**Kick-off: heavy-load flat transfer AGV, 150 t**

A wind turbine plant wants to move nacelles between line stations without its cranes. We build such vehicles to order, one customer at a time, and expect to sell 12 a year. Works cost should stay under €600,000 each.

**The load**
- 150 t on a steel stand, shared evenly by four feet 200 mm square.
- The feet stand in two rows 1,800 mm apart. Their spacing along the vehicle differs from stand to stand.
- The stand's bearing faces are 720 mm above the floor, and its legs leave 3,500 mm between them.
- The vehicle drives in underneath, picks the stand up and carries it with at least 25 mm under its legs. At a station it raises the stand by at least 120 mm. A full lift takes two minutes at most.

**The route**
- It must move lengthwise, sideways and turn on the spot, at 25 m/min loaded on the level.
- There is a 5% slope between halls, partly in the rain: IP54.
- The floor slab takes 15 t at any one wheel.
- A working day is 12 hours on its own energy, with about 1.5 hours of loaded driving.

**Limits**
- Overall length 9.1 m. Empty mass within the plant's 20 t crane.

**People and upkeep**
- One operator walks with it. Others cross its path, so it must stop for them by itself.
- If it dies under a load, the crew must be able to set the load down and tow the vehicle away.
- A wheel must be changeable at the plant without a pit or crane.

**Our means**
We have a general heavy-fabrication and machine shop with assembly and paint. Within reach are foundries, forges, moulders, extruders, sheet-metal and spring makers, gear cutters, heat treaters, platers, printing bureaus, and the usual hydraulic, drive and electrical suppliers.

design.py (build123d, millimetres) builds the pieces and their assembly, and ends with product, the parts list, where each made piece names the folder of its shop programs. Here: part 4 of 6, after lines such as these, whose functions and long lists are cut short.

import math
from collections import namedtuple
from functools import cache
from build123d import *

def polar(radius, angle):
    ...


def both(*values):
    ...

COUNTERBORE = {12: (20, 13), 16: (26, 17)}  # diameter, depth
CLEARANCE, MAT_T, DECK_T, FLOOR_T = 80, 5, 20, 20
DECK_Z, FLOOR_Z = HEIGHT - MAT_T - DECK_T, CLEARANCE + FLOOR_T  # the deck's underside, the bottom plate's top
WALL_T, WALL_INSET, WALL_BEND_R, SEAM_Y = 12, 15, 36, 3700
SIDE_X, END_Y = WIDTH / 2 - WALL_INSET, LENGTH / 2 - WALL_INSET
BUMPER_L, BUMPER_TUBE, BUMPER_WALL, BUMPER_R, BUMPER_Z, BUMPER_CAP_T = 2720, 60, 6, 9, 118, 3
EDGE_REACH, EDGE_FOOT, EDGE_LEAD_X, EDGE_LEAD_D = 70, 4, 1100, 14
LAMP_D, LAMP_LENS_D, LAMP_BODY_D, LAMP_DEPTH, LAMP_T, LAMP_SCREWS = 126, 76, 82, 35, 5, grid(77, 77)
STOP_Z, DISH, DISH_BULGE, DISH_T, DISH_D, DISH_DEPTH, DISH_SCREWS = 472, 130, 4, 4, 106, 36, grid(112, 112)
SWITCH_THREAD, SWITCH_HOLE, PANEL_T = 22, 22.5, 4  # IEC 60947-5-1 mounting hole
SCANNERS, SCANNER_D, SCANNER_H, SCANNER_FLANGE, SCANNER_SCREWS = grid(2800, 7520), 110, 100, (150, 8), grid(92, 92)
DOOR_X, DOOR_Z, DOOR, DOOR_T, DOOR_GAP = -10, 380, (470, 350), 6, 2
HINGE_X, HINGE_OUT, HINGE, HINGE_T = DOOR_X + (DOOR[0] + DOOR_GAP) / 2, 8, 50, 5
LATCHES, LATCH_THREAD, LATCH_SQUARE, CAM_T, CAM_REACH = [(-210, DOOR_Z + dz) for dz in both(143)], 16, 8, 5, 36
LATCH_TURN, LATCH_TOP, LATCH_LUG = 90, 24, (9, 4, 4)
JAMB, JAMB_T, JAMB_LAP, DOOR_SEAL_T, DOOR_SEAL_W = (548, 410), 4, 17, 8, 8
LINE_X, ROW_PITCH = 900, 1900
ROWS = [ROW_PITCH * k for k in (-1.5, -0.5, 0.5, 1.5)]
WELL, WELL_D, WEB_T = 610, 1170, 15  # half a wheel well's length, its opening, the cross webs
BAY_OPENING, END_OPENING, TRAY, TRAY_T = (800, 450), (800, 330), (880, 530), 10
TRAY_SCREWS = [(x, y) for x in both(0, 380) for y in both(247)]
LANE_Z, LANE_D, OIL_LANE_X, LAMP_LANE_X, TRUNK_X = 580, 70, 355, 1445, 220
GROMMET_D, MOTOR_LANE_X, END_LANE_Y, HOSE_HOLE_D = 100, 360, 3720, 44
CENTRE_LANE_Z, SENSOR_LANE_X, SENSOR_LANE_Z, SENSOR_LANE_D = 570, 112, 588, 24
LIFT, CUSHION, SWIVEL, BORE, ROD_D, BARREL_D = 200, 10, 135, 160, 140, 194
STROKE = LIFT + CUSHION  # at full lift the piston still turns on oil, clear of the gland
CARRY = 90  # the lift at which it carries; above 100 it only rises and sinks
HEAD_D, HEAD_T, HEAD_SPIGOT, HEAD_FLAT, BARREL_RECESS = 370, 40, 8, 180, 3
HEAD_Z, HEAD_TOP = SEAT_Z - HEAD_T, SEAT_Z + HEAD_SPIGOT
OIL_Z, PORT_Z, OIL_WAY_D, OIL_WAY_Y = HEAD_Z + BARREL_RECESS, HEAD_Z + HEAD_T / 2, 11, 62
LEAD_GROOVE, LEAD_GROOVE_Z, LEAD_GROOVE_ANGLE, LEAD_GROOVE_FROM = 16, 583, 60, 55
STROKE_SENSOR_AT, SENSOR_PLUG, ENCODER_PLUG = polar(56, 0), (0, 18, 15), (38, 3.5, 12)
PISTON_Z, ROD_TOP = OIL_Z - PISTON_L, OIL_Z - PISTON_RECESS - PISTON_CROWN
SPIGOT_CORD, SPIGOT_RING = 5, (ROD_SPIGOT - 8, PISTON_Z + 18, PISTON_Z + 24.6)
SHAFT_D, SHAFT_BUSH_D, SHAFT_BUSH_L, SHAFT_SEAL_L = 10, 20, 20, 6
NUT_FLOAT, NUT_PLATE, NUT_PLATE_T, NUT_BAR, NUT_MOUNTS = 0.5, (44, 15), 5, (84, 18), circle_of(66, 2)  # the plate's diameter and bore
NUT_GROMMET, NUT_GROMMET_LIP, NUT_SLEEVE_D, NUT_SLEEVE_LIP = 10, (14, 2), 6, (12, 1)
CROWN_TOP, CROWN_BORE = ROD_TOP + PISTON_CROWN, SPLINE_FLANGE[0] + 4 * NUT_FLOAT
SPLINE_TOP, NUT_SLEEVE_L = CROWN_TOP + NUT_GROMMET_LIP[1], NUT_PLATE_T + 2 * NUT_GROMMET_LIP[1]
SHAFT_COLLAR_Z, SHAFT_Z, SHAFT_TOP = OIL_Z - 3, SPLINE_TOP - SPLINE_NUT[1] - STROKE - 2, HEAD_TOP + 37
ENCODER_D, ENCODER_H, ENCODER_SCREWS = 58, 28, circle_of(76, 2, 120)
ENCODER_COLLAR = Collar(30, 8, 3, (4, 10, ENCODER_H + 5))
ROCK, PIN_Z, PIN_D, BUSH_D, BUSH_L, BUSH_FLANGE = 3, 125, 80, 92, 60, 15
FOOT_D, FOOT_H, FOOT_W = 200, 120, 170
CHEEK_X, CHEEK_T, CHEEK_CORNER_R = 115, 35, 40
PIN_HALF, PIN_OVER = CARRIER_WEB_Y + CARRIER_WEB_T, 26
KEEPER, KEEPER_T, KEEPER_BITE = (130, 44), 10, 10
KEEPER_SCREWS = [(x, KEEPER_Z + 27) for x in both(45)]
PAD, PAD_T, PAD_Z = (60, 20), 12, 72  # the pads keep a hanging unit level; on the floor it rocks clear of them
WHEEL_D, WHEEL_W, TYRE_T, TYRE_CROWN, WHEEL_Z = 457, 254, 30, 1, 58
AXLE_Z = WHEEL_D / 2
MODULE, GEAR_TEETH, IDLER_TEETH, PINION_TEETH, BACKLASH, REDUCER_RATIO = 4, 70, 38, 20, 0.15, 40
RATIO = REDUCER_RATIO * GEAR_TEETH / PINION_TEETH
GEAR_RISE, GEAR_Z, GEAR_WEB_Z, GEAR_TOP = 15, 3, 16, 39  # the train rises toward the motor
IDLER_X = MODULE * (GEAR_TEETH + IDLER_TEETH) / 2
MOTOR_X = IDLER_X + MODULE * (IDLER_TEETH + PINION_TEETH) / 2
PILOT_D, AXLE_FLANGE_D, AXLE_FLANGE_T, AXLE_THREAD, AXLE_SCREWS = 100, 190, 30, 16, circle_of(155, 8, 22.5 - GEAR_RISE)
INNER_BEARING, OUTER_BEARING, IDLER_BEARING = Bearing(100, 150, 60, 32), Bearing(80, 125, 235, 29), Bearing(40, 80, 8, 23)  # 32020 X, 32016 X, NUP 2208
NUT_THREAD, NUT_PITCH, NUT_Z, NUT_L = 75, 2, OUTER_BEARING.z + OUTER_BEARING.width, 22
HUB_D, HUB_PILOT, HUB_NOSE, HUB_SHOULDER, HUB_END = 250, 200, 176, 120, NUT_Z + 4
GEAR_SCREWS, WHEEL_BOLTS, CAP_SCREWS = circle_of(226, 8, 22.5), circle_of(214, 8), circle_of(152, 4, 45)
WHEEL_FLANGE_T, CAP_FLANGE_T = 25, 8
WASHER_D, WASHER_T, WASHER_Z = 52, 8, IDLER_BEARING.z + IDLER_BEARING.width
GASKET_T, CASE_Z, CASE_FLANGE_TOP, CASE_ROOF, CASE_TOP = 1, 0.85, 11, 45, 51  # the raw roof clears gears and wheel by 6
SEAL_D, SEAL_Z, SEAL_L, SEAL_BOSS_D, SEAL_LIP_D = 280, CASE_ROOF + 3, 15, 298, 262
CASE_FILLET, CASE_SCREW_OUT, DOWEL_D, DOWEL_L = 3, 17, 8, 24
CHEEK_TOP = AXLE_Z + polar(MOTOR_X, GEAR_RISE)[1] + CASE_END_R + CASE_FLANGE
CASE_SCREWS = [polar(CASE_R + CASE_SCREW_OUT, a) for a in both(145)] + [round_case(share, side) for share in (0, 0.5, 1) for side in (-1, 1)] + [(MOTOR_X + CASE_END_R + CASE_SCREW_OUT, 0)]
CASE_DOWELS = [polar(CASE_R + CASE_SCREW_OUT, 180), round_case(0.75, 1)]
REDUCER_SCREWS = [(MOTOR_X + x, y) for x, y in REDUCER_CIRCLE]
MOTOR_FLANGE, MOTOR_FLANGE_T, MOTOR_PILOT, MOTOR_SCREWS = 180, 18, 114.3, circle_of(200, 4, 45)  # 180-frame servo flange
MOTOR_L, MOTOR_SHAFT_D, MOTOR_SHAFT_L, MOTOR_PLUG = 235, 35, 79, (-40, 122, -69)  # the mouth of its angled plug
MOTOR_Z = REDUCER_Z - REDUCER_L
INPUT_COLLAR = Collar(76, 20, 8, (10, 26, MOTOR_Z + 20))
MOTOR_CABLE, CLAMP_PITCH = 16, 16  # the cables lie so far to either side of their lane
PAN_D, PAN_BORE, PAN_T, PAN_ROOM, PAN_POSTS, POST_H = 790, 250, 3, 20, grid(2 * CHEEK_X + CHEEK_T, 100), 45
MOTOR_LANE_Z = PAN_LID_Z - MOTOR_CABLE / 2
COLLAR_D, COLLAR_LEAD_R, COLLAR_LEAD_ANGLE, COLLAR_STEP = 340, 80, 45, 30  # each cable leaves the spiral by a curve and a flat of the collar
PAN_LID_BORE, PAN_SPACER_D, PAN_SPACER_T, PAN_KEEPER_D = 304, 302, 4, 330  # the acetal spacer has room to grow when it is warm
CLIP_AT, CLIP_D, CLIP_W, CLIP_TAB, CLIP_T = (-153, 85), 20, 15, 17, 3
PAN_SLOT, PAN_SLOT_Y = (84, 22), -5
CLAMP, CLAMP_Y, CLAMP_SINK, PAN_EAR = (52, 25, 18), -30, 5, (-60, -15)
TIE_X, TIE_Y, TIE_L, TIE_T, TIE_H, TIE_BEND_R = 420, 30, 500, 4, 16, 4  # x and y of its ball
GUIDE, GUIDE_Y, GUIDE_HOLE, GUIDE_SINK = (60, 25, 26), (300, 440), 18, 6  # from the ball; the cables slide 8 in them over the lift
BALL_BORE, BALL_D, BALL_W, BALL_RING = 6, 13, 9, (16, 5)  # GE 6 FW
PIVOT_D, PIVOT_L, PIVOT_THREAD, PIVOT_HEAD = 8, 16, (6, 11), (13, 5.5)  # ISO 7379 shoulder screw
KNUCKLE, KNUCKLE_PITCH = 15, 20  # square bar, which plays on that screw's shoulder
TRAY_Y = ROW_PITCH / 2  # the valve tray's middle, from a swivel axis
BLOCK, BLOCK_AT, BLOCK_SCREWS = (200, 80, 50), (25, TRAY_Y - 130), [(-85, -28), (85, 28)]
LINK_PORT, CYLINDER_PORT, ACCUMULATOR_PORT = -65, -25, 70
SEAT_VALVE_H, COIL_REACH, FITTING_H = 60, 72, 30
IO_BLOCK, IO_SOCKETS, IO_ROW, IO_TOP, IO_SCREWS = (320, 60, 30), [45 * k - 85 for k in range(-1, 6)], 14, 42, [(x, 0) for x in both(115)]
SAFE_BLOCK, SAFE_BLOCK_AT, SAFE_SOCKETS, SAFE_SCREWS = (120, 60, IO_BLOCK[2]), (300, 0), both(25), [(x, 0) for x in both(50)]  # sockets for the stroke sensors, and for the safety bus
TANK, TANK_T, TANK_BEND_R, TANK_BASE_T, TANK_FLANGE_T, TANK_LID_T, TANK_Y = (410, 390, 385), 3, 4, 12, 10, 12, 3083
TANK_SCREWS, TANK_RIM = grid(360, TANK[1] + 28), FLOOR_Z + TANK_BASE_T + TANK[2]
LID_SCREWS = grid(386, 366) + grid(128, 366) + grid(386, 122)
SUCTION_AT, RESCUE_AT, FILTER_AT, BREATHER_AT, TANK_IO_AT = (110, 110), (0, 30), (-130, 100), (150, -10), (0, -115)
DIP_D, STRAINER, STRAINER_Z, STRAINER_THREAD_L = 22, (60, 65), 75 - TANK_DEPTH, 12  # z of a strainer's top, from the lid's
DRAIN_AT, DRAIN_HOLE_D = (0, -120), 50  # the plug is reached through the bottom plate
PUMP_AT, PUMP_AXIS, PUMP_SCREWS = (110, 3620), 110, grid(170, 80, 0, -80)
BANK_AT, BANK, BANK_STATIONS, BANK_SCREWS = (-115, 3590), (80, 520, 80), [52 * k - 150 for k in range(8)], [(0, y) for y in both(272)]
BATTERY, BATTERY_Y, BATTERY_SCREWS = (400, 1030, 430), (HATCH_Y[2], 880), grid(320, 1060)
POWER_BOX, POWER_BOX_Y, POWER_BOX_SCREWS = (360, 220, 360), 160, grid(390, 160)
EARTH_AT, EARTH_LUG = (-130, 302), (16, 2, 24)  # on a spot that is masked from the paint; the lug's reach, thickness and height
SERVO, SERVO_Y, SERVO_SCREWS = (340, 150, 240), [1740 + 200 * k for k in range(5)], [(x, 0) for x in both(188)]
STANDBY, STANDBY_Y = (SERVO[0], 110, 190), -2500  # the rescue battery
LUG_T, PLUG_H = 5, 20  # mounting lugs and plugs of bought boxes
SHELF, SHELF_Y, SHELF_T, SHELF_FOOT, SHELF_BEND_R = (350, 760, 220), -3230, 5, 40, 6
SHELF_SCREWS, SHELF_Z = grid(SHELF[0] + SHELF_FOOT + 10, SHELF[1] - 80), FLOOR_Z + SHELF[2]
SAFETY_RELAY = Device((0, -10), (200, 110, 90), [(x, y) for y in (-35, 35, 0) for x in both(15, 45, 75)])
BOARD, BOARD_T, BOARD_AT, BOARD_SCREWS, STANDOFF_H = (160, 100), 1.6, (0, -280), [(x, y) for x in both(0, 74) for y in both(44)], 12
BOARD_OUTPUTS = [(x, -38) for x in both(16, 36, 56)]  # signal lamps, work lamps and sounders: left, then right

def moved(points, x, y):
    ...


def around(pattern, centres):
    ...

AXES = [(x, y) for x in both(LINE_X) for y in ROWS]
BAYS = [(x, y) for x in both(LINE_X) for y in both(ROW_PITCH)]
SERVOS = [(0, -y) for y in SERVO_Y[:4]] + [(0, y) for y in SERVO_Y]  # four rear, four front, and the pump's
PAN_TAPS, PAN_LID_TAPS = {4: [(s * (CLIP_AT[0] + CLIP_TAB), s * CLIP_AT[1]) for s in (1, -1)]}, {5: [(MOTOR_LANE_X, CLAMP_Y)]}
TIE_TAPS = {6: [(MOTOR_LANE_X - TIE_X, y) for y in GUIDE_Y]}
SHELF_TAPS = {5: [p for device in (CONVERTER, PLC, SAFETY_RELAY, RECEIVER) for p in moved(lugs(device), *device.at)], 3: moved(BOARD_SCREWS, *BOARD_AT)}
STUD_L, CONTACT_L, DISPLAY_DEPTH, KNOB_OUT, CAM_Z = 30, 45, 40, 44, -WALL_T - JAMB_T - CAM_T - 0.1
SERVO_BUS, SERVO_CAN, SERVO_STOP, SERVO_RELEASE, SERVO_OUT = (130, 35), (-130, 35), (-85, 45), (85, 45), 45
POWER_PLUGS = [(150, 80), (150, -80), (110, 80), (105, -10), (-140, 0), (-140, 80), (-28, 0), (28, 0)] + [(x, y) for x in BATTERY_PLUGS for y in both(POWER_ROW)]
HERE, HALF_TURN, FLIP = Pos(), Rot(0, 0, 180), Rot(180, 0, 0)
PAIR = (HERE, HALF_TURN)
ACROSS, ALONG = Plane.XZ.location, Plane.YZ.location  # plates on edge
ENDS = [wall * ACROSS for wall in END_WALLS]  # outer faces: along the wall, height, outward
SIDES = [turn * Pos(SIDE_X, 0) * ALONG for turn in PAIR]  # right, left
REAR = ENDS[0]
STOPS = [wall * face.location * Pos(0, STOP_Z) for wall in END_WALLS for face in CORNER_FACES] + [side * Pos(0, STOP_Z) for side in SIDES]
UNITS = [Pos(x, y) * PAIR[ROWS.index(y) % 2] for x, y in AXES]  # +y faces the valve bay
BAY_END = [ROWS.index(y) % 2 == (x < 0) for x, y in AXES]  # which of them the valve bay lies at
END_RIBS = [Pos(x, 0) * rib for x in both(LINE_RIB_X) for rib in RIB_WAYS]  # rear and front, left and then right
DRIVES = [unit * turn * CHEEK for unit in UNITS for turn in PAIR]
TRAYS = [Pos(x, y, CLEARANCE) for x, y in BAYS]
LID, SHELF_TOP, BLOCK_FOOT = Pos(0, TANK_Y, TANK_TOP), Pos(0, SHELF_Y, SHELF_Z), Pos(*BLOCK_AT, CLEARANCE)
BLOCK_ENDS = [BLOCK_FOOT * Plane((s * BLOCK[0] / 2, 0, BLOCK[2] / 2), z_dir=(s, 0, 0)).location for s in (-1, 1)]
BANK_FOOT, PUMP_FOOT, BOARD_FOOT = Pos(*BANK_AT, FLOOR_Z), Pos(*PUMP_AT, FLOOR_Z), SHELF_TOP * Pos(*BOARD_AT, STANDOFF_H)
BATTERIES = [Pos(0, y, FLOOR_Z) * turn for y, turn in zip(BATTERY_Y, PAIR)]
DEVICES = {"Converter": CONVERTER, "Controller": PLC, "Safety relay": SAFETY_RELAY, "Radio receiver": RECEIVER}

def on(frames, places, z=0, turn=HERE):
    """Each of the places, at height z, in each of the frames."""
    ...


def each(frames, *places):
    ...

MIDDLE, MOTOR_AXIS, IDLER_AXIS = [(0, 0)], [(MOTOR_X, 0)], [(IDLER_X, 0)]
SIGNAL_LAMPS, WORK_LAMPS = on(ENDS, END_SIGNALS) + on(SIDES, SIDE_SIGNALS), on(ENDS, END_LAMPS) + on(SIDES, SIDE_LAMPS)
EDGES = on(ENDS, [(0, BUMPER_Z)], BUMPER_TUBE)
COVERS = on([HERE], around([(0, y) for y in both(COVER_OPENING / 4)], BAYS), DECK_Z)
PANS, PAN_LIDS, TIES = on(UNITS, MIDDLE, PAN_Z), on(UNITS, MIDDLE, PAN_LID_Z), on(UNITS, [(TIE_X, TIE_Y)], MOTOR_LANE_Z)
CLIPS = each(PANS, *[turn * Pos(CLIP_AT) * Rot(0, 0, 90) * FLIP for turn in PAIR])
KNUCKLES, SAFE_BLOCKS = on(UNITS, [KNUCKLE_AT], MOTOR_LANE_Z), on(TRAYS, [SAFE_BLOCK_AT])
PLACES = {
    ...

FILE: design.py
    "Sleeve screw": on(UNITS, NUT_MOUNTS, CROWN_TOP + NUT_SLEEVE_L + NUT_SLEEVE_LIP[1]),
    **{name: on(UNITS, MIDDLE, SHAFT_COLLAR_Z) for name in ("Thrust race", "Thrust washer")},
    "Spigot ring": on(UNITS, MIDDLE, sum(SPIGOT_RING[1:]) / 2),
    "Shaft seal": on(UNITS, MIDDLE, OIL_Z + SHAFT_BUSH_L),
    "Steering encoder": on(UNITS, MIDDLE, HEAD_TOP),
    "Encoder hub": on(UNITS, MIDDLE, HEAD_TOP),
    "Collar screw": each(UNITS, Pos(0, 0, HEAD_TOP) * Pos(ENCODER_COLLAR.at) * ALONG),
    "Encoder screw": on(UNITS, ENCODER_SCREWS, HEAD_TOP + 3),
    "Stroke sensor": on(UNITS, [STROKE_SENSOR_AT], HEAD_TOP),
    "Burst valve": on(UNITS, [(0, HEAD_FLAT)], PORT_Z, Rot(-90, 0, 0)),
    # rockers and carriers
    "Rocker bush": each(UNITS, *[turn * Pos(0, -FOOT_W / 2, PIN_Z) * ACROSS for turn in PAIR]),
    "Rocker pin": on(UNITS, MIDDLE, PIN_Z, ACROSS),
    "Grease nipple": on(UNITS, [(0, PIN_HALF)], PIN_Z, Rot(-90, 0, 0)),
    "Pin keeper": each(UNITS, Pos(0, -PIN_HALF) * ACROSS),
    "Keeper screw": on(each(UNITS, Pos(0, -PIN_HALF) * ACROSS), KEEPER_SCREWS, KEEPER_T),
    "Carrier web": each(UNITS, *[turn * Pos(0, -PIN_HALF) * ACROSS for turn in PAIR]),
    "Rocker pad": each(UNITS, *[turn * Pos(CHEEK_X - PAD_T, 0, PAD_Z) * ALONG for turn in PAIR]),
    "Stop arm": on(UNITS, MIDDLE, CHEEK_TOP),
    # cable pans and tie arms
    "Pan post": on(UNITS, PAN_POSTS, CHEEK_TOP),
    "Cable pan": PANS,
    "Pan collar": on(PANS, MIDDLE, PAN_T),
    **{name: PAN_LIDS for name in ("Pan spacer", "Pan lid", "Pan rim")},
    "Pan keeper": on(PAN_LIDS, MIDDLE, PAN_SPACER_T),
    "Pan screw": on(PAN_LIDS, PAN_POSTS, PAN_SPACER_T + PAN_T),
    "Pan clip": CLIPS,
    "Clip screw": on(CLIPS, [(0, CLIP_TAB)], CLIP_T),
    "Cable clamp": on(PAN_LIDS, PAN_LID_TAPS[5], 0, FLIP),
    "Clamp screw": on(PAN_LIDS, PAN_LID_TAPS[5], CLAMP_SINK - CLAMP[2], FLIP),
    "Tie lug": on(TIES, [(-BALL_W / 2, 0)]),
    **{name: each(TIES, ALONG) for name in ("Tie ball", "Ball ring")},
    "Tie screw": on(TIES, [(BALL_W / 2, 0)], 0, ALONG),
    "Tie arm": TIES,
    "Cable guide": on(TIES, TIE_TAPS[6], GUIDE[2] / 2, FLIP),
    "Guide screw": on(TIES, TIE_TAPS[6], GUIDE_SINK - GUIDE[2] / 2, FLIP),
    "Tie knuckle": KNUCKLES,
    "Knuckle screw": on(KNUCKLES, MIDDLE, -PIVOT_L / 2, FLIP),
    "Pivot screw": on(KNUCKLES, [(-PIVOT_L / 2, -KNUCKLE_PITCH)], 0, HALF_TURN * ALONG),
    "Pivot nut": on(TIES, [(TIE_T / 2, TIE_L)], 0, ALONG),
    # wheel drives
    **{name: DRIVES for name in ("Carrier cheek", "Stub axle", "Hub", "Hub cap", "Wheel gear", "Wheel core", "Tyre", "Gear case", "Case gasket")},
    **{name: on(DRIVES, MOTOR_AXIS) for name in ("Pinion", "Reducer", "Reducer output", "Reducer input")},
    **{name: on(DRIVES, MOTOR_AXIS, MOTOR_Z) for name in ("Motor", "Rotor")},
    **{name: on(DRIVES, MIDDLE, INNER_BEARING.z) for name in ("Inner cone", "Inner cup")},
    **{name: on(DRIVES, MIDDLE, NUT_Z, FLIP) for name in ("Outer cone", "Outer cup")},
    **{name: on(DRIVES, IDLER_AXIS, IDLER_BEARING.z) for name in ("Idler inner ring", "Idler outer ring")},
    "Idler": on(DRIVES, IDLER_AXIS, 0, Rot(0, 0, 180 / IDLER_TEETH)),
    "Idler pin": on(DRIVES, IDLER_AXIS),
    "Circlip": on(DRIVES, IDLER_AXIS),
    "Idler washer": on(DRIVES, IDLER_AXIS, WASHER_Z),
    "Idler screw": on(DRIVES, IDLER_AXIS, WASHER_Z + WASHER_T),
    "Pin washer": on(DRIVES, IDLER_AXIS, -CHEEK_T, FLIP),
    "Pin screw": on(DRIVES, IDLER_AXIS, -CHEEK_T - WASHER_T, FLIP),
    "Pinion washer": on(DRIVES, MOTOR_AXIS, WASHER_Z),
    "Pinion screw": on(DRIVES, MOTOR_AXIS, WASHER_Z + WASHER_T),
    "Axle screw": on(DRIVES, AXLE_SCREWS, AXLE_FLANGE_T - COUNTERBORE[16][1]),
    "Locknut": on(DRIVES, MIDDLE, NUT_Z),
    "Gear screw": on(DRIVES, GEAR_SCREWS, GEAR_WEB_Z, FLIP),
    "Cap screw": on(DRIVES, CAP_SCREWS, HUB_END + CAP_FLANGE_T),
    "Wheel bolt": on(DRIVES, WHEEL_BOLTS, HUB_SHOULDER + WHEEL_FLANGE_T),
    "Hub seal": on(DRIVES, MIDDLE, SEAL_Z),
    "Case screw": on(DRIVES, CASE_SCREWS, CASE_FLANGE_TOP),
    "Case dowel": on(DRIVES, CASE_DOWELS, CASE_FLANGE_TOP - DOWEL_L),
    "Reducer screw": on(DRIVES, REDUCER_SCREWS, -COUNTERBORE[12][1]),
    "Input screw": each(DRIVES, Pos(MOTOR_X, 0) * Pos(INPUT_COLLAR.at) * ALONG),
    "Motor screw": on(DRIVES, moved(MOTOR_SCREWS, MOTOR_X, 0), MOTOR_Z - MOTOR_FLANGE_T, FLIP),
    # valve stations
    "Valve tray": on(TRAYS, MIDDLE, -TRAY_T),
    "Tray screw": on(TRAYS, TRAY_SCREWS, -TRAY_T, FLIP),
    "Valve block": each(UNITS, BLOCK_FOOT),
    "Block screw": on(each(UNITS, BLOCK_FOOT), BLOCK_SCREWS, BLOCK[2]),
    "Seat valve": on(each(UNITS, BLOCK_FOOT), [(LINK_PORT, 0)], BLOCK[2]),
    "Accumulator valve": on(each(UNITS, BLOCK_FOOT), [(ACCUMULATOR_PORT, 0)], BLOCK[2]),
    "Accumulator": on(each(UNITS, BLOCK_FOOT), [(ACCUMULATOR_PORT, 0)], BLOCK[2] + SEAT_VALVE_H),
    "Hose fitting": each(UNITS, BLOCK_FOOT * Pos(CYLINDER_PORT, 0, BLOCK[2]), BLOCK_FOOT * Pos(LINK_PORT, 0, BLOCK[2] + SEAT_VALVE_H), BLOCK_ENDS[0]),
    "Pressure transducer": each(UNITS, BLOCK_ENDS[1]),
    "IO block": TRAYS + on([LID], [TANK_IO_AT]),
    "IO screw": on(TRAYS + on([LID], [TANK_IO_AT]), IO_SCREWS, IO_BLOCK[2]),
    "Safety block": SAFE_BLOCKS,
    "Safety block screw": on(SAFE_BLOCKS, SAFE_SCREWS, SAFE_BLOCK[2]),
    # power pack
    "Tank base": [Pos(0, TANK_Y, FLOOR_Z)],
    "Tank wall": each([Pos(0, TANK_Y, FLOOR_Z + TANK_BASE_T)], *PAIR),
    "Tank flange": [Pos(0, TANK_Y, TANK_RIM)],
    "Lid gasket": [Pos(0, TANK_Y, TANK_RIM + TANK_FLANGE_T)],
    "Tank lid": on([LID], MIDDLE, -TANK_LID_T),
    "Lid screw": on([LID], LID_SCREWS),
    "Drain plug": on([Pos(0, TANK_Y, FLOOR_Z)], [DRAIN_AT], 0, FLIP),
    "Tank screw": on([Pos(0, TANK_Y, FLOOR_Z)], TANK_SCREWS, TANK_BASE_T),
    "Suction elbow": on([LID], [SUCTION_AT, RESCUE_AT]),
    "Strainer": on([LID], [SUCTION_AT, RESCUE_AT], STRAINER_Z),
    "Return filter": on([LID], [FILTER_AT]),
    "Filler breather": on([LID], [BREATHER_AT]),
    "Pump motor": [PUMP_FOOT],
    "Gear pump": [PUMP_FOOT],
    "Pump screw": on([PUMP_FOOT], PUMP_SCREWS, LUG_T),
    "Valve bank": [BANK_FOOT],
    # electrics
    "Battery": BATTERIES,
    "Battery screw": on(BATTERIES, BATTERY_SCREWS, LUG_T),
    "Power box": [Pos(0, POWER_BOX_Y, FLOOR_Z)],
    "Earth lug": [Pos(*EARTH_AT, FLOOR_Z)],
    "Earth screw": [Pos(*EARTH_AT, FLOOR_Z + EARTH_LUG[1])],
    "Servo drive": on([HERE], SERVOS, FLOOR_Z),
    "Rescue battery": [Pos(0, STANDBY_Y, FLOOR_Z)],
    "Lug screw": on([HERE], around(SERVO_SCREWS, SERVOS + [(0, STANDBY_Y)]) + moved(POWER_BOX_SCREWS, 0, POWER_BOX_Y) + moved(BANK_SCREWS, *BANK_AT), FLOOR_Z + LUG_T),
    "Control shelf": [SHELF_TOP],
    "Shelf screw": on([SHELF_TOP], SHELF_SCREWS, SHELF_T - SHELF[2]),
    **{name: on([SHELF_TOP], [device.at]) for name, device in DEVICES.items()},
    "Device screw": on([SHELF_TOP], SHELF_TAPS[5], LUG_T),
    "Board spacer": on([SHELF_TOP], SHELF_TAPS[3]),
    "Signal board": [BOARD_FOOT],
    "Board screw": on([BOARD_FOOT], BOARD_SCREWS, BOARD_T),
}


def copies(piece, name):
    return [place * piece for place in PLACES[name]]


def every(*pieces):
    return [f"{piece}-{k + 1}" for piece in pieces for k in range(len(PLACES[piece]))]


def share(index, groups, *pieces):
    """The copies that belong to one of so many like groups: a unit, a drive, a tray."""
    counts = [len(PLACES[piece]) // groups for piece in pieces]
    return [f"{piece}-{index * count + k + 1}" for piece, count in zip(pieces, counts) for k in range(count)]


def in_unit(index, *pieces):
    return share(index, len(UNITS), *pieces)


def in_drive(index, *pieces):
    return share(index, len(DRIVES), *pieces)


def point(frame, x=0, y=0, z=0):
    return (frame * Pos(x, y, z)).position


def way(frame, x, y, z):
    return point(frame, x, y, z) - point(frame)


def plain(vector):
    return [round(v, 4) + 0 for v in vector]


# ================================================================ mechanism
# Rated: 16.7 Nm x 140 x 0.9, up to 20 m/min; from there to 30 m/min a motor gives its 3.5 kW. Peak: 36 of the motor's 50 Nm, 1290 Nm on the reducer.
# Steering under 150 t is peak duty: 2900 Nm for 6 s a quarter turn, on a floor of friction 0.7. The brakes put 1200 Nm and 32 kN on the reducer.
WHEEL_TORQUE = {"rated": 2100, "peak": 4500}
HALF_TRACK = CHEEK_X + CHEEK_T + WHEEL_Z + WHEEL_W / 2
BELOW = (0, 0, -1)


def lift_and_swivel(n):
    return f"lift and swivel {n}.slide", f"lift and swivel {n}.turn"


def mechanism():
    """Bodies, joints, loops, stops, couples and drives."""
    bodies = {"frame": ["Deck-1"], "door": every("Door", "Door pane", "Pane screw", "Door pull", "Pull screw", "Door leaf", "Door leaf screw", "Latch body", "Latch nut", "Door seal")}
    joints, loops, stops, couples, drives = [], [], [], [], []

    def joint(name, kind, parent, body, members, at, axis, **more):
        bodies[body] = members
        joints.append({"name": name, "type": kind, "on": parent, "moves": body, "at": plain(at), "axis": plain(axis), **more})

    for i, unit in enumerate(UNITS):
        n = i + 1
        cheeks, pads, limits = (in_unit(i, piece) for piece in ("Carrier cheek", "Rocker pad", "Swivel stop"))
        lift, swivel = lift_and_swivel(n)
        # The piston slides and turns in its barrel; it travels and steers 10 mm clear of either end. There is no steering motor:
        # the unit's two wheels turn it through the floor (6 kNm, 13 at the peak) and their brakes hold it, so the turn lists no drive
        joint(f"lift and swivel {n}", "turn-slide", "frame", f"rod {n}", in_unit(i, "Rod", "Piston", "Piston screw", "Piston band", "Piston seal", "Spigot ring", "Spline nut", "Spline screw",
                                                                                "Nut plate", "Nut grommet", "Nut sleeve", "Sleeve screw", "Rocker bush"),
              point(unit, z=PISTON_Z), BELOW, range={"slide": [0, STROKE], "turn": [-SWIVEL, SWIVEL]}, after={f"rocker {n}": 0})
        # The ball spline's shaft stays in the head, and takes the piston's angle to the encoder without play at any stroke.
        joint(f"sensor shaft {n}", "slide", f"rod {n}", f"sensor shaft {n}", in_unit(i, "Sensor shaft", "Thrust race", "Encoder hub", "Collar screw"), point(unit, z=ROD_TOP), (0, 0, 1), range=[0, STROKE])
        loops.append({"between": ["frame", f"sensor shaft {n}"], "at": plain(point(unit, z=OIL_Z)), "axis": [0, 0, 1]})
        joint(f"rocker {n}", "hinge", f"rod {n}", f"carrier {n}",
              in_unit(i, "Carrier cheek", "Carrier web", "Rocker pad", "Stop arm", "Pan post", "Cable pan", "Pan collar", "Pan spacer", "Pan keeper", "Pan screw", "Pan clip", "Clip screw",
                      "Rocker pin", "Grease nipple", "Pin keeper", "Keeper screw", "Stub axle", "Axle screw", "Inner cone", "Outer cone",
                      "Locknut", "Idler pin", "Pin washer", "Pin screw", "Idler inner ring", "Idler washer", "Idler screw", "Gear case", "Case gasket", "Case screw", "Case dowel", "Hub seal", "Reducer", "Reducer screw", "Motor", "Motor screw"),
              point(unit, z=PIN_Z), way(unit, 0, 1, 0), range=[-ROCK, ROCK], after={lift: CUSHION, swivel: 0}, holds_by="load")
        # The tie arm follows lift and rocker, and holds the pan's lid while the carrier swivels under it.
        joint(f"pan lid {n}", "hinge", f"carrier {n}", f"pan lid {n}", in_unit(i, "Pan lid", "Pan rim", "Tie lug", "Tie ball", "Tie screw", "Cable clamp", "Clamp screw"), point(PAN_LIDS[i]), (0, 0, 1))
        joint(f"knuckle {n}", "hinge", "frame", f"knuckle {n}", in_unit(i, "Tie knuckle"), point(KNUCKLES[i]), (0, 0, 1))
        joint(f"tie arm {n}", "hinge", f"knuckle {n}", f"tie arm {n}", in_unit(i, "Tie arm", "Ball ring", "Cable guide", "Guide screw", "Pivot screw", "Pivot nut"),
              point(KNUCKLES[i], y=-KNUCKLE_PITCH), way(unit, 1, 0, 0))
        loops.append({"between": [f"pan lid {n}", f"tie arm {n}"], "type": "ball", "at": plain(point(TIES[i])), "axis": plain(way(unit, 1, 0, 0))})
        stops += [{"joint": lift, "at": 0, "between": [f"Piston-{n}", f"Cylinder head-{n}"]}, {"joint": lift, "at": STROKE, "between": [f"Piston-{n}", f"Gland-{n}"]}]
        stops += [{"joint": f"rocker {n}", "at": at, "between": [pad, f"Rod-{n}"]} for at, pad in zip((ROCK, -ROCK), pads)]
        stops += [{"joint": swivel, "at": at, "between": [f"Stop arm-{n}", limit]} for at, limit in zip((SWIVEL, -SWIVEL), limits)]
        # 118 bar, and the pump's relief at 135, which is 113% of the wheels' rating. The cylinder only pushes, and the weight lowers it; its brake is the pilot check valve
        drives.append({"joint": lift, "by": [f"Barrel-{n}", f"Piston-{n}"], "rated": 237000, "peak": 270000, "speed": 3.3, "brake": True})
    for j, drive in enumerate(DRIVES):
        n, carrier, axle = j + 1, f"carrier {j // 2 + 1}", (-1, 0, 0)
        joint(f"wheel {n}", "hinge", carrier, f"wheel {n}", in_drive(j, "Hub", "Hub cap", "Cap screw", "Inner cup", "Outer cup", "Wheel gear", "Gear screw", "Wheel core", "Tyre", "Wheel bolt"),
              point(drive, z=WHEEL_Z + WHEEL_W / 2), axle)
        joint(f"idler {n}", "hinge", carrier, f"idler {n}", in_drive(j, "Idler", "Idler outer ring", "Circlip"), point(drive, IDLER_X, 0, GEAR_TOP / 2), axle)
        joint(f"pinion {n}", "hinge", carrier, f"pinion {n}", in_drive(j, "Pinion", "Reducer output", "Pinion washer", "Pinion screw"), point(drive, MOTOR_X, 0, -CHEEK_T), axle)
        joint(f"rotor {n}", "hinge", carrier, f"rotor {n}", in_drive(j, "Rotor", "Reducer input", "Input screw"), point(drive, MOTOR_X, 0, MOTOR_Z), axle)
        couples += [{"follows": f"idler {n}", "drive": f"wheel {n}", "ratio": -GEAR_TEETH / IDLER_TEETH, "between": [f"Idler-{n}", f"Wheel gear-{n}"]},
                    {"follows": f"pinion {n}", "drive": f"idler {n}", "ratio": -IDLER_TEETH / PINION_TEETH, "between": [f"Pinion-{n}", f"Idler-{n}"]},
                    {"follows": f"rotor {n}", "drive": f"pinion {n}", "ratio": REDUCER_RATIO, "between": [f"Reducer input-{n}", f"Reducer output-{n}"], "unit": True}]
        drives.append({"joint": f"wheel {n}", "by": [f"Motor-{n}", f"Rotor-{n}"], **WHEEL_TORQUE, "speed": round(3000 * 6 / RATIO), "brake": True})  # 3000 rpm give 30 m/min
    joint("door", "hinge", "frame", "door", bodies["door"], point(REAR, HINGE_X, DOOR_Z, HINGE_OUT), (0, 0, 1), range=[0, DOOR_SWING], after={"latch 1": LATCH_TURN, "latch 2": LATCH_TURN}, holds_by="hand")
    stops.append({"joint": "door", "at": DOOR_SWING, "between": ["Latch knob-1", "Rear wall-1"]})
    for k, at in enumerate(LATCHES):  # each cam turns toward the door's middle
        catch = share(k, 2, "Latch knob", "Latch body")
        joint(f"latch {k + 1}", "hinge", "door", f"latch {k + 1}", share(k, 2, "Latch knob", "Latch cam", "Cam screw"), point(REAR, *at), (0, 1 - 2 * k, 0), range=[0, LATCH_TURN], holds_by=catch)
        stops += [{"joint": f"latch {k + 1}", "at": angle, "between": catch} for angle in (0, LATCH_TURN)]
    return {"bodies": bodies, "joints": joints, "loops": loops, "stops": stops, "couples": couples, "drives": drives}


DOOR_SWING = 176
HATCH_KINDS = ("Hatch", "Long hatch", "Short hatch")
MATS, STRIPS = ("End mat", "Long mat", "Mat", "Centre mat"), ("Bridge mat", "End strip")


def joins():
    found = []

    def join(how, these, *those):
        found.extend([this, that, how] for this in these for that in those)

    def pairs(how, this, that):
        these, those = every(this), every(that)
        found.extend([name, those[k * len(those) // len(these)], how] for k, name in enumerate(these))

    # The frame: MAG fillet welds, built upside down on its deck; their beads, along the rails and the bottom lip too, aren't drawn
    join("weld", every("Girder", "Side wall", "Rear wall", "Front wall", "Cross web", "Arch web"), "Deck-1", "Bottom plate-1")
    join("weld", every("Hatch ledge", "Bay ledge", "Cross rib", "Long rib", "Well rib", "Centre rib", "End rib", "Cylinder seat", "Lifting pad"), "Deck-1")
    join("weld", every("Hatch ledge", "Diaphragm", "Rear wall", "Front wall"), *every("Girder"))
    join("weld", every("Side wall"), "Rear wall-1", "Front wall-1")
    for i, (x, y) in enumerate(AXES):
        side = 1 + (x < 0)
        webs = in_unit(i, "Arch web", "Cross web")
        join("weld", webs + in_unit(i, "Cross rib"), f"Girder-{side}", f"Side wall-{side}")
        join("weld", in_unit(i, "Long rib"), *webs, *in_unit(i, "Cross rib"))
        join("weld", in_unit(i, "Cross rib", "Long rib"), f"Cylinder seat-{i + 1}")
        join("weld", share(i // 2, len(BAYS), "Bay rib"), webs[1])
        if abs(y) > ROW_PITCH:
            join("weld", [f"End rib-{i // 2 + 1}"], webs[0], "Front wall-1" if y > 0 else "Rear wall-1")
        else:
            join("weld", [f"Centre rib-{1 + (x > 0)}"], webs[0])
        for end in (0, 1):
            join("weld", [in_unit(i, "Well rib")[end]], in_unit(i, "Cross rib")[end], webs[end == BAY_END[i]])
            join("press", share(2 * i + end, 2 * len(UNITS), "Web grommet"), webs[end == BAY_END[i]])
        for grommet, plate in zip(in_unit(i, "Sensor grommet"), (in_unit(i, "Cross rib")[BAY_END[i]], webs[1])):
            join("press", [grommet], plate)
        join("weld", in_unit(i, "Carrier web", "Stop arm"), *in_unit(i, "Carrier cheek"))
    for grommet, rib in zip(every("End grommet"), every("End rib")[::2]):
        join("press", [grommet], rib)
    for pad, place in zip(every("Lifting pad"), PLACES["Lifting pad"]):
        join("weld", [pad], min(zip(every("Cross web"), PLACES["Cross web"]), key=lambda web: (point(web[1]) - point(place)).length)[0])
    for k, wall in enumerate(every("Rear wall", "Front wall")):
        join("weld", share(k, 2, "Corner rail", "Bumper carrier"), wall)
        join("press", share(k, 2, "Lead grommet"), wall)
    for this, that in (("Side rail", "Side wall"), ("Lifting boss", "Side wall"), ("Lifting boss", "Lifting pad"), ("Lifting pad", "Side wall"), ("Bumper cap", "Bumper carrier"),
                       ("Door jamb", "Rear wall"), ("Console", "Door jamb"), ("Pump pad", "Console"), ("Tow eye", "Bottom plate"), ("Bay rib", "Bay ledge"),
                       ("Cover rib", "Bay cover"), ("Swivel stop", "Arch web"), ("Tie bracket", "Cross web"), ("Barrel flange", "Barrel"), ("Pan rim", "Pan lid"), ("Tie lug", "Pan lid"),
                       ("Rocker pad", "Carrier cheek"), ("Tank wall", "Tank base"), ("Tank wall", "Tank flange")):
        pairs("weld", this, that)
    join("weld", ["Tank wall-1"], "Tank wall-2")
    for this, that in (("Grommet", "Girder"), ("Well grommet", "Cross web"), ("Rib grommet", "Cross rib"), ("Trunk grommet", "Diaphragm"), ("Centre grommet", "Diaphragm"),
                       ("Rocker bush", "Rod"), ("Shaft bush", "Cylinder head"), ("Shaft seal", "Cylinder head"), ("Idler pin", "Carrier cheek"), ("Case dowel", "Carrier cheek"),
                       ("Inner cup", "Hub"), ("Outer cup", "Hub"), ("Idler outer ring", "Idler"), ("Hub seal", "Gear case"), ("Nut grommet", "Nut plate"), ("Ball ring", "Tie arm")):
        pairs("press", this, that)
    for this, that in (("Encoder hub", "Sensor shaft"), ("Reducer input", "Rotor")):
        pairs("clamp", this, that)
    for this, that in (("Rating plate", "Rear wall"), ("Antenna", "Radio pane"), ("Door seal", "Door")):
        pairs("glue", this, that)
    join("glue", every(*STRIPS), "Deck-1")
    pairs("rests", "Access plug", "Cylinder seat")
    pairs("rests", "Bay cover", "Bay ledge")
    for kind in HATCH_KINDS:
        pairs("glue", f"{kind} seal", "Hatch ledge")
    return found


# ================================================================ order of assembly
def put(names, frame=HERE, direction=(0, 0, 1), travel=80, **more):
    return {"put": names, "from": plain(way(frame, *direction)), "travel": travel, **more}


def aside(name, first, *steps):
    return {"group": name, "steps": [{"put": first}, *steps]}

def frame_order():
    steps = [{"put": ["Deck-1"]}] + [put(every(piece), HERE, BELOW, 600) for piece in ("Hatch ledge", "Bay ledge", "Girder", "Diaphragm", "Cylinder seat", "Long rib", "Cross rib")]
    steps += [put(every("Cross web", "Arch web"), HERE, BELOW, 600), put(every("Swivel stop", "Bay rib", "Well rib", "Centre rib", "End rib", "Tie bracket"), HERE, BELOW, 560)]
    for k, side in enumerate(SIDES):
        steps += [aside(f"side {k + 1}", [f"Side wall-{k + 1}"], put(share(k, 2, "Lifting pad"), side, BELOW), put(share(k, 2, "Lifting boss"), side, BELOW, 100),
                        put([f"Side rail-{k + 1}"], side)), put([f"@side {k + 1}"], side, travel=120)]
    steps += [aside("rear end", ["Rear wall-1"], put(["Door jamb-1"], REAR, BELOW), put(["Console-1"], REAR, BELOW), put(["Pump pad-1"], REAR, BELOW)),
              put(["@rear end"], REAR, travel=350), put(["Front wall-1"], ENDS[1], travel=350)]
    steps += [aside("floor", ["Bottom plate-1"], put(every("Tow eye"))), put(["@floor"], HERE, BELOW)]
    for k, end in enumerate(ENDS):
        steps += [aside(f"bumper {k + 1}", share(k, 2, "Bumper carrier"), *[put([cap], end, (s, 0, 0)) for cap, s in zip(share(k, 2, "Bumper cap"), (1, -1))]),
                  put([f"@bumper {k + 1}"], end), put(share(k, 2, "Corner rail"), end, travel=350)]
    for k, lamp in enumerate(SIGNAL_LAMPS):  # their nuts go in through the bottom plate's openings
        steps += [put([f"Signal lamp-{k + 1}"], lamp, travel=40), {"put": [f"Lamp nut-{k + 1}"], "path": [plain(way(lamp, 0, 0, -320)), [0, 0, -DECK_Z]]}]
    steps += [put(share(k, 2, "Grommet"), turn, (-1, 0, 0), 40) for k, turn in enumerate(PAIR)] + [put(every("End grommet"), END_RIBS[0], travel=40)]
    across = ("Well grommet", "Sensor grommet", "Web grommet", "Rib grommet", "Trunk grommet", "Centre grommet", "Lead grommet")
    flanges = {name: way(place, 0, 0, 1).Y for piece in across for name, place in zip(every(piece), PLACES[piece])}
    return steps + [put([name for name, y in flanges.items() if y * s > 0], HERE, (0, s, 0), 40) for s in (-1, 1)]


def drive_order(j):
    drive, n = DRIVES[j], j + 1
    outer = lambda *pieces, travel=80: put(in_drive(j, *pieces), drive, travel=travel)
    inner = lambda *pieces, travel=80: put(in_drive(j, *pieces), drive, BELOW, travel)
    return [outer("Idler pin", "Case dowel", "Stub axle"), outer("Axle screw", travel=300), inner("Pin washer"), inner("Pin screw"),
            inner("Reducer", "Reducer output", "Reducer input", travel=380), outer("Reducer screw"), inner("Motor", "Rotor", travel=120), inner("Motor screw", travel=260),
            put(in_drive(j, "Input screw"), drive, (1, 0, 0), 140),
            outer("Pinion"), outer("Pinion washer"), outer("Pinion screw"),
            aside(f"idler {n}", in_drive(j, "Idler"), outer("Idler inner ring", "Idler outer ring"), outer("Circlip")), put([f"@idler {n}"], drive), outer("Idler washer"), outer("Idler screw"),
            aside(f"hub {n}", in_drive(j, "Hub"), inner("Inner cone", "Inner cup"), inner("Wheel gear"), inner("Gear screw")), put([f"@hub {n}"], drive, travel=300),
            outer("Outer cone", "Outer cup"), outer("Locknut"), outer("Hub cap"), outer("Cap screw"), outer("Case gasket", travel=300),
            aside(f"case {n}", in_drive(j, "Gear case"), outer("Hub seal")), put([f"@case {n}"], drive, travel=300), outer("Case screw"),
            outer("Wheel core", "Tyre", travel=260), outer("Wheel bolt", travel=220)]


def unit_order(i):
    unit, n = UNITS[i], i + 1
    above = lambda *pieces, travel=80: put(in_unit(i, *pieces), travel=travel)
    below = lambda *pieces, travel=80: put(in_unit(i, *pieces), HERE, BELOW, travel)
    sprung = lambda piece: {"put": in_unit(i, piece), "in_place": "opened"}
    both_ways = lambda piece, x, y: [put([name], unit, (s * x, s * y, 0)) for name, s in zip(in_unit(i, piece), (1, -1))]
    webs, cheeks = in_unit(i, "Carrier web"), in_unit(i, "Carrier cheek")
    gland = aside(f"gland {n}", in_unit(i, "Gland"), sprung("Gland band"), below("Wiper", travel=30))
    piston = aside(f"piston {n}", in_unit(i, "Piston"), below("Piston seal", travel=40), sprung("Piston band"))
    grommets = in_unit(i, "Nut grommet")
    spline = aside(f"spline {n}", in_unit(i, "Nut plate"), put(grommets[:2], HERE, BELOW, 20), put(grommets[2:], travel=20), above("Nut sleeve", travel=20),
                   below("Spline nut", "Sensor shaft", travel=120), below("Spline screw"))
    ram = aside(f"ram {n}", in_unit(i, "Rod"), *both_ways("Rocker bush", 0, -1), gland, put([f"@gland {n}"], travel=350), above("Spigot ring", travel=40), piston, put([f"@piston {n}"]), above("Piston screw"),
                spline, put([f"@spline {n}"], travel=280), above("Sleeve screw", travel=120), above("Thrust race", "Thrust washer", travel=120))
    barrel = aside(f"barrel {n}", in_unit(i, "Barrel"), above("Barrel flange"))
    cylinder = aside(f"cylinder {n}", in_unit(i, "Cylinder head"), below("Shaft seal"), below("Shaft bush"), below("Head ring"), barrel, put([f"@barrel {n}"], HERE, BELOW), below("Barrel screw", travel=400),
                     ram, put([f"@ram {n}"], HERE, BELOW, 460),
                     above("Steering encoder", "Encoder hub"), put(in_unit(i, "Collar screw"), unit, (1, 0, 0), 40), above("Encoder screw", "Stroke sensor"),
                     *both_ways("Gland screw", 0, -1), put(in_unit(i, "Vent plug"), unit, (1, 0, 0), 40))
    across = lambda side, *pieces: put(in_unit(i, *pieces), unit, (side, 0, 0), 40)
    pan = aside(f"pan {n}", in_unit(i, "Cable pan"), below("Pan clip"), below("Clip screw"))
    lid = aside(f"pan lid {n}", in_unit(i, "Pan lid"), below("Pan rim", "Tie lug"), below("Cable clamp"), below("Clamp screw"))
    carrier = aside(f"carrier {n}", cheeks[:1], put(in_unit(i, "Rocker pad")[:1], unit, (-1, 0, 0)), put(webs, unit, (-1, 0, 0)), put(cheeks[1:], unit, (-1, 0, 0)),
                    put(in_unit(i, "Rocker pad")[1:], HERE, BELOW), above("Stop arm"), *drive_order(2 * i), *drive_order(2 * i + 1),
                    above("Pan post"), pan, put([f"@pan {n}"]), above("Pan collar"), above("Pan spacer"), lid, put([f"@pan lid {n}"]), above("Pan keeper"), above("Pan screw"))
    tie = aside(f"tie arm {n}", in_unit(i, "Tie arm"), across(1, "Tie ball", "Ball ring"), across(-1, "Tie knuckle"), across(-1, "Pivot screw"), across(1, "Pivot nut"), below("Cable guide"), below("Guide screw"))
    return [cylinder, put([f"@cylinder {n}"], HERE, BELOW, 580), below("Head screw"), put(in_unit(i, "Burst valve"), unit, (0, 1, 0)),
            tie, {"put": [f"@tie arm {n}"], "path": [[0, 0, -60], plain(way(unit, 0, -TIE_Y - TIE_L / 2, 0)), [0, 0, -450]]},
            {"put": in_unit(i, "Knuckle screw"), "path": [[0, 0, -80], plain(way(unit, 0, -TIE_Y - TIE_L / 2, 0)), [0, 0, -450]]},
            carrier, put([f"@carrier {n}"], HERE, BELOW, 450), put(in_unit(i, "Rocker pin"), unit, (0, -1, 0), 320),
            {"put": in_unit(i, "Tie screw"), "path": [plain(way(unit, 80, 0, 0)), [0, 0, -500]]},
            {"put": in_unit(i, "Pin keeper"), "path": [[0, 0, 14], plain(way(unit, 0, -60, 0))]}, put(in_unit(i, "Keeper screw"), unit, (0, -1, 0)), put(in_unit(i, "Grease nipple"), unit, (0, 1, 0))]


def tray_order(k):
    own = lambda *pieces: share(k, len(TRAYS), *pieces)
    fittings = own("Hose fitting")
    ends = [put([name], UNITS[2 * k + side], (s, 0, 0), 40) for side in (0, 1) for name, s in ((fittings[3 * side + 2], -1), (own("Pressure transducer")[side], 1))]
    return [aside(f"valve tray {k + 1}", own("Valve tray"), put(own("Valve block", "Safety block") + [f"IO block-{k + 1}"]), put(own("Block screw", "Safety block screw") + share(k, 5, "IO screw")), *ends,
                  put(own("Seat valve", "Accumulator valve") + fittings[::3]), put(own("Accumulator") + fittings[1::3])),
            put([f"@valve tray {k + 1}"], HERE, BELOW, 300), put(own("Tray screw"), HERE, BELOW)]


def equipment_order():
    down = lambda *pieces: put(every(*pieces), travel=600)
    lid = aside("tank lid", ["Tank lid-1"], down("Suction elbow", "Return filter", "Filler breather"), put(every("Strainer"), HERE, BELOW), put(["IO block-5"]), put(share(4, 5, "IO screw")))
    return [aside("tank", ["Tank base-1"], put(["Tank wall-1"]), put(["Tank wall-2"], travel=400), down("Tank flange"), put(["Drain plug-1"], HERE, BELOW), down("Lid gasket"),
                  lid, put(["@tank lid"], travel=450), down("Lid screw")), put(["@tank"], travel=600), down("Pump motor", "Gear pump"), down("Valve bank"),
            aside("controls", ["Control shelf-1"], down(*DEVICES, "Board spacer"), down("Device screw", "Signal board"), down("Board screw")), put(["@controls"], travel=600),
            down("Servo drive", "Rescue battery", "Power box", "Battery", "Earth lug"), down("Earth screw", "Tank screw", "Pump screw", "Lug screw", "Shelf screw", "Battery screw")]


def fittings_order():
    steps, rear = [], lambda *pieces, travel=60: put(every(*pieces), REAR, travel=travel)
    for k, lamp in enumerate(WORK_LAMPS):
        steps += [put(share(k, len(WORK_LAMPS), piece, *more), lamp) for piece, *more in (("Work lamp", "Lamp lens"), ("Lamp screw",))]
    for k, stop in enumerate(STOPS):
        steps += [aside(f"stop {k + 1}", [f"Stop dish-{k + 1}"], put([f"Stop button-{k + 1}"], stop), put([f"Contact block-{k + 1}"], stop, BELOW)),
                  put([f"@stop {k + 1}"], stop, travel=100), put(share(k, len(STOPS), "Dish screw"), stop)]
    for k in range(2):
        steps += [put(share(k, 2, piece), SIDES[k]) for piece in ("Side strip", "Strip screw")] + [put(share(k, 2, piece), ENDS[k], travel=100) for piece in ("Contact edge", "Edge screw", "Sounder")]
    steps += [aside("radio window", ["Radio pane-1"], put(["Antenna-1"], REAR, BELOW)), put(["@radio window"], REAR), rear("Radio screw", "Rating plate"),
              rear("Switch plate", travel=260), rear("Display", "Charging socket", "Console switch", "Isolator", "Lowering valve", "Hand pump", travel=260), rear("Console screw", "Hand pump screw", travel=200),
              {"put": every("Contact block")[len(STOPS):], "path": [[0, 120, 0], [0, 0, 500]]}]
    for k in range(len(SCANNERS)):
        own = lambda *pieces: share(k, len(SCANNERS), *pieces)
        steps += [aside(f"scanner {k + 1}", own("Scanner mount"), put(own("Scanner")), put(own("Scanner screw", "Jack screw"), HERE, BELOW)),
                  put([f"@scanner {k + 1}"], HERE, BELOW, 160), put(own("Mount screw"), HERE, BELOW)]
    steps += [aside("door", ["Door-1"], rear("Door pane", "Door pull"), rear("Latch body", "Latch knob"), rear("Door leaf", "Wall leaf"), rear("Pane screw", "Pull screw", "Door leaf screw"),
                    *[put(every(piece), REAR, BELOW, 40) for piece in ("Door seal", "Latch nut", "Latch cam", "Cam screw")]),
              {"put": ["@door"], "turn": {"at": plain(point(REAR, DOOR_X - DOOR[0] / 2 + JAMB_LAP, 0, -WALL_T - JAMB_T)), "axis": [0, 0, 1], "angle": -4}, "path": [[22, -1.5, 0], [0, -100, 0]]}, rear("Wall leaf screw")]
    for k, cover in enumerate(every("Bay cover")):
        steps += [aside(f"cover {k + 1}", [cover], put(share(k, len(COVERS), "Cover rib"), HERE, BELOW)), put([f"@cover {k + 1}"], travel=160)]
    steps += [put(every("Access plug"))] + [put([name]) for name in every(*MATS, *STRIPS)] + [put(every("Mat screw")), put(every(*(f"{kind} seal" for kind in HATCH_KINDS)))]
    for k, lid in enumerate(every(*HATCH_KINDS)):
        steps += [aside(f"hatch {k + 1}", [lid], put(share(k, 6, "Hatch handle")), put(share(k, 6, "Handle screw"))), put([f"@hatch {k + 1}"])]
    return steps + [put(every("Hatch screw"))]


def order():
    return frame_order() + [step for i in range(len(UNITS)) for step in unit_order(i)] + [step for k in range(len(TRAYS)) for step in tray_order(k)] + equipment_order() + fittings_order()


def show():
    lifts, swivels = zip(*(lift_and_swivel(i + 1) for i in range(len(UNITS))))
    level = {f"rocker {i + 1}": 0 for i in range(len(UNITS))}
    pose = lambda mm, angle: {**dict.fromkeys(lifts, mm), **dict.fromkeys(swivels, -angle), **level}
    wheels = {f"wheel {j + 1}": round(90 * HALF_TRACK / AXLE_Z * way(drive, 0, 0, 1).X, 1) for j, drive in enumerate(DRIVES)}
    return [{"light": True, "move": pose(CARRY, 0), "seconds": 0.9}, {"move": {"roll": 1500}, "seconds": 1.6}, {"move": {**pose(CARRY, 90), **wheels}, "seconds": 1.3},
            {"move": pose(LIFT, 90), "seconds": 1}, {"move": pose(0, 90), "seconds": 1.2}]


# ================================================================ cables and hoses
POWER, SIGNAL_LEAD, EARTH_LEAD, HOSE = "#e8701a rubber", "dark grey rubber", "#9cc020 rubber", "black rubber"


def bends(corners, d):
    """Points and directions along straight runs that are joined by bends of a little over three diameters."""
    corners = [Vector(c) for c in corners]
    runs = [(b - a).normalized() for a, b in zip(corners, corners[1:])]
    points = [(corners[0], runs[0])]
    for corner, before, after in zip(corners[1:], runs, runs[1:]):
        lead_in = 3.2 * d * math.tan(math.radians(before.get_angle(after)) / 2)
        if lead_in > 0.1:
            points += [(corner - before * lead_in, before), (corner + after * lead_in, after)]
    return points + [(corners[-1], runs[-1])]


def cable(d, finish, *corners):
    return {"d": d, "finish": finish, "through": [["frame", plain(at), plain(heading)] for at, heading in bends(corners, d)]}


def rising(frame, x, y, z, to):
    """From a plug that points up, to the height of a run."""
    at = point(frame, x, y, z)
    return [at, Vector(at.X, at.Y, to)]


def arch(d, finish, start, end):
    return cable(d, finish, *start, *end[::-1])


def servo_plug(k, x, y, to):
    return rising(PLACES["Servo drive"][k], x, y, SERVO[2] + PLUG_H, to)


def device_plug(device, k, to):
    return rising(SHELF_TOP * Pos(*device.at), *device.plugs[k], device.size[2] + PLUG_H, to)


def power_plug(k, to):
    return rising(PLACES["Power box"][0], *POWER_PLUGS[k], POWER_BOX[2] + PLUG_H, to)


def tray_socket(i, k, to):
    return rising(UNITS[i], IO_SOCKETS[k], TRAY_Y - IO_ROW, CLEARANCE + IO_TOP, to)


def safe_socket(i, k, to):
    return rising(SAFE_BLOCKS[i // 2], SAFE_SOCKETS[k], IO_ROW * (2 * (i % 2) - 1), IO_TOP, to)


def motor_cable(j):
    """From its servo drive through girder and cross web, along the tie arm to the clamp on the pan's lid, as a spiral to the collar, and through the floor to its clip and motor."""
    i, outside = divmod(j, 2)
    unit, (x, y), n = UNITS[i], AXES[i], i + 1
    side, end, outer = math.copysign(1, x), math.copysign(1, y), abs(y) > ROW_PITCH
    offset = MOTOR_LANE_X + CLAMP_PITCH * (2 * outside - 1)
    turn_in = point(unit, offset, WELL - 10, MOTOR_LANE_Z)
    further = bool(outside) == (abs(turn_in.X) > LINE_X)  # the cable that runs further takes the lane further from its unit, so that the two don't cross
    lane = end * (ROW_PITCH + (2 * outer - 1) * (27 - 18 * further))
    nearer = further != (outer or x < 0)  # and the nearer plug takes the nearer lane
    plug = servo_plug(4 * (y > 0) + 2 * outer + (x > 0), side * SERVO_OUT * (2 * nearer - 1), 0, MOTOR_LANE_Z)
    through = [("frame", *place) for place in bends([*plug, (side * 200, lane, MOTOR_LANE_Z), (turn_in.X, lane, MOTOR_LANE_Z), turn_in], MOTOR_CABLE)]
    for body, first, last, long in ((f"tie arm {n}", TIE_Y + GUIDE_Y[1], TIE_Y + GUIDE_Y[0], GUIDE[1]), (f"pan lid {n}", CLAMP_Y, CLAMP_Y, CLAMP[1])):
        through += [(body, point(unit, offset, at, MOTOR_LANE_Z), way(unit, 0, -1, 0)) for at in (first + long / 2, last - long / 2)]
    # The whole spiral winds and unwinds evenly; here its first turn goes with the lid and the rest with the carrier
    eighths, last, floor = 19 + 4 * outside, (COLLAR_D + MOTOR_CABLE) / 2 + 1, PAN_T + MOTOR_CABLE / 2
    for k in (0.5, *range(1, eighths + 1)):
        angle, radius = -45 * k, offset + (last - offset) * k / eighths
        through.append((f"pan lid {n}" if k < 8 else f"carrier {n}", point(PANS[i], *polar(radius, angle), floor), way(unit, *polar(1, angle - 92 + 2 * (k == eighths)), 0)))
    half, motor, (slot_x, clip_y), under = PANS[i] * PAIR[outside], PLACES["Motor"][j], CLIP_AT, -CLIP_D / 2
    down = [(PAN_SLOT_Y - 55, floor), (PAN_SLOT_Y - 22, floor), (PAN_SLOT_Y + 22, under), (clip_y + 55, under)]
    tail = [point(half, slot_x, *at) for at in down] + [point(motor * Pos(MOTOR_PLUG), -out) for out in (24, 0)]
    through += [(f"carrier {n}", *place) for place in bends(tail, MOTOR_CABLE)]
    return {"d": MOTOR_CABLE, "finish": POWER, "through": [[body, plain(at), plain(heading)] for body, at, heading in through]}


def unit_cables(i):
    """A unit's sensor and valve leads, and its hoses; in the valve bay they keep under its ribs and covers."""
    unit, (x, y) = UNITS[i], AXES[i]
    at = lambda *p: point(unit, *p)
    groove = lambda r, aside, z: point(unit * Rot(0, 0, LEAD_GROOVE_ANGLE), r, aside, z)
    top, block_y, drop_y = CLEARANCE + BLOCK[2], BLOCK_AT[1], WELL + 70
    over_links, over_leads, over_all, under_links = 320, 395, 430, 240  # heights of the runs in the bay
    found = []
    from_encoder = [groove(*ENCODER_PLUG[:2], HEAD_TOP + ENCODER_PLUG[2])]
    from_sensor = [at(STROKE_SENSOR_AT[0], SENSOR_PLUG[1] + out, HEAD_TOP + SENSOR_PLUG[2]) for out in (0, 16)]
    for start, aside, end in ((from_encoder, ENCODER_PLUG[1], tray_socket(i, 3, over_leads)), (from_sensor, -ENCODER_PLUG[1], safe_socket(i, 0, over_leads))):
        found.append(cable(5, SIGNAL_LEAD, *start, groove(70, aside, HEAD_TOP + 12), groove(104, aside, SENSOR_LANE_Z), groove(SENSOR_LANE_X / polar(1, LEAD_GROOVE_ANGLE)[0], aside, SENSOR_LANE_Z),
                           at(SENSOR_LANE_X - aside, drop_y, SENSOR_LANE_Z), at(SENSOR_LANE_X - aside, drop_y, over_leads), *end[::-1]))
    for port, k in ((LINK_PORT, 2), (ACCUMULATOR_PORT, 5)):
        found.append(cable(5, SIGNAL_LEAD, at(BLOCK_AT[0] + port, block_y + COIL_REACH, top + SEAT_VALVE_H / 2), *tray_socket(i, k, top + SEAT_VALVE_H / 2)[::-1]))
    tip = lambda end, out: point(unit * BLOCK_ENDS[end], z=out)
    found.append(cable(5, SIGNAL_LEAD, tip(1, 60), tip(1, 100), tip(1, 100) + (0, 0, 70), *tray_socket(i, 6, tip(1, 100).Z + 70)[::-1]))
    found.append(cable(16, HOSE, at(0, block_y, top + FITTING_H), at(0, block_y, under_links), at(0, drop_y, under_links), at(0, drop_y, PORT_Z), at(0, HEAD_FLAT + 2 * FITTING_H, PORT_Z)))
    if i % 2 == 0:
        link = lambda k: rising(UNITS[k] * BLOCK_FOOT, LINK_PORT, 0, BLOCK[2] + SEAT_VALVE_H + FITTING_H, over_links)
        found.append(arch(16, HOSE, link(i), link(i + 1)))
    side, a, b = math.copysign(1, x), 10 * (2 * (i % 2) - 1), 10 * (2 * (y > 0) - 1)
    station, z, lane_x, inlet = BANK_STATIONS[i], LANE_Z + b, side * (OIL_LANE_X + a), tip(0, 130)
    outlet = lambda out, high: point(BANK_FOOT, -BANK[0] / 2 - out, station, high)
    found.append(cable(16, HOSE, outlet(PLUG_H, BANK[2] / 2), outlet(85, BANK[2] / 2), outlet(85, 290), (20 * (i - 3), END_LANE_Y + a, FLOOR_Z + 290), (20 * (i - 3), END_LANE_Y + a, z),
                       (lane_x, END_LANE_Y + a, z), (lane_x, inlet.Y, z), (lane_x, inlet.Y, over_all), (inlet.X, inlet.Y, over_all), inlet, tip(0, FITTING_H)))
    return found


def wall_cables(side):
    """Lamps, sounders and stop buttons of one side, each chained to the next from the rear to the front."""
    here = lambda places: sorted((p for p in places if point(p).X * side > 0), key=lambda p: point(p).Y)
    depth = SIDE_X - LAMP_LANE_X

    def tail(kind, place, forward, dx, dz):
        """From a fitting to the height of the run; forward: +1 for the lead that goes on, -1 for the one that comes."""
        along = way(place, 1, 0, 0)
        s, up = forward * math.copysign(1, along.Y if abs(along.Y) > 0.5 else -along.X * side * point(place).Y), LANE_Z + dz - point(place).Z
        line = {"signal": [(4 * s, 0, -STUD_L), (4 * s, 0, dx - depth), (4 * s, up, dx - depth)],
                "work": [(LAMP_BODY_D / 2 * s, 0, -24), (90 * s, 0, -24), (90 * s, up, -24), (90 * s, up, dx - depth)],
                "sounder": [(4 * s, 0, -LAMP_DEPTH), (4 * s, 0, -130), (4 * s, up, -130)],
                "stop": [(8 * s, 0, -DISH_DEPTH - PANEL_T - CONTACT_L), (8 * s, 0, -150), (8 * s, up, -150)]}[kind]
        return [point(place, *p) for p in line]

    found, channel = [], (side > 0) * 3
    for k, (kind, places, dx, dz) in enumerate((("signal", SIGNAL_LAMPS, 0, 14), ("work", WORK_LAMPS, 14, 0), ("sounder", PLACES["Sounder"], -14, 0), ("stop", STOPS, 0, -14))):
        z, y = LANE_Z + dz, -END_LANE_Y + 12 * k - 18
        source = device_plug(SAFETY_RELAY, 5 * (side > 0), z) if kind == "stop" else rising(BOARD_FOOT, *BOARD_OUTPUTS[channel + k], BOARD_T, z)
        line = [*source, (side * 200, y, z), (side * LINE_X, y, z)]
        for place in here(places):
            arrives = tail(kind, place, -1, dx, dz)[::-1]
            start, end = Vector(line[-1]).Y, arrives[0].Y
            gates = [y for row in ROWS for y in (row - WELL - 70, row + WELL + 70) if start < y < end and kind in ("stop", "sounder")] or [y for y in both(ROWS[-1] + WELL + 70) if start < y < end]
            found.append(cable(6, SIGNAL_LEAD, *line, *[(side * (LAMP_LANE_X + dx), y, z) for y in gates], *arrives))
            line = tail(kind, place, 1, dx, dz)
    edge, stop = EDGES[side < 0], here(STOPS)[-(side < 0)]
    back = -DISH_DEPTH - PANEL_T - CONTACT_L
    return found + [cable(6, SIGNAL_LEAD, point(edge, EDGE_LEAD_X), point(edge, EDGE_LEAD_X, 0, -220), point(edge, EDGE_LEAD_X, STOP_Z - BUMPER_Z - 12, -220), point(stop, 0, -12, -150), point(stop, 0, -12, back))]
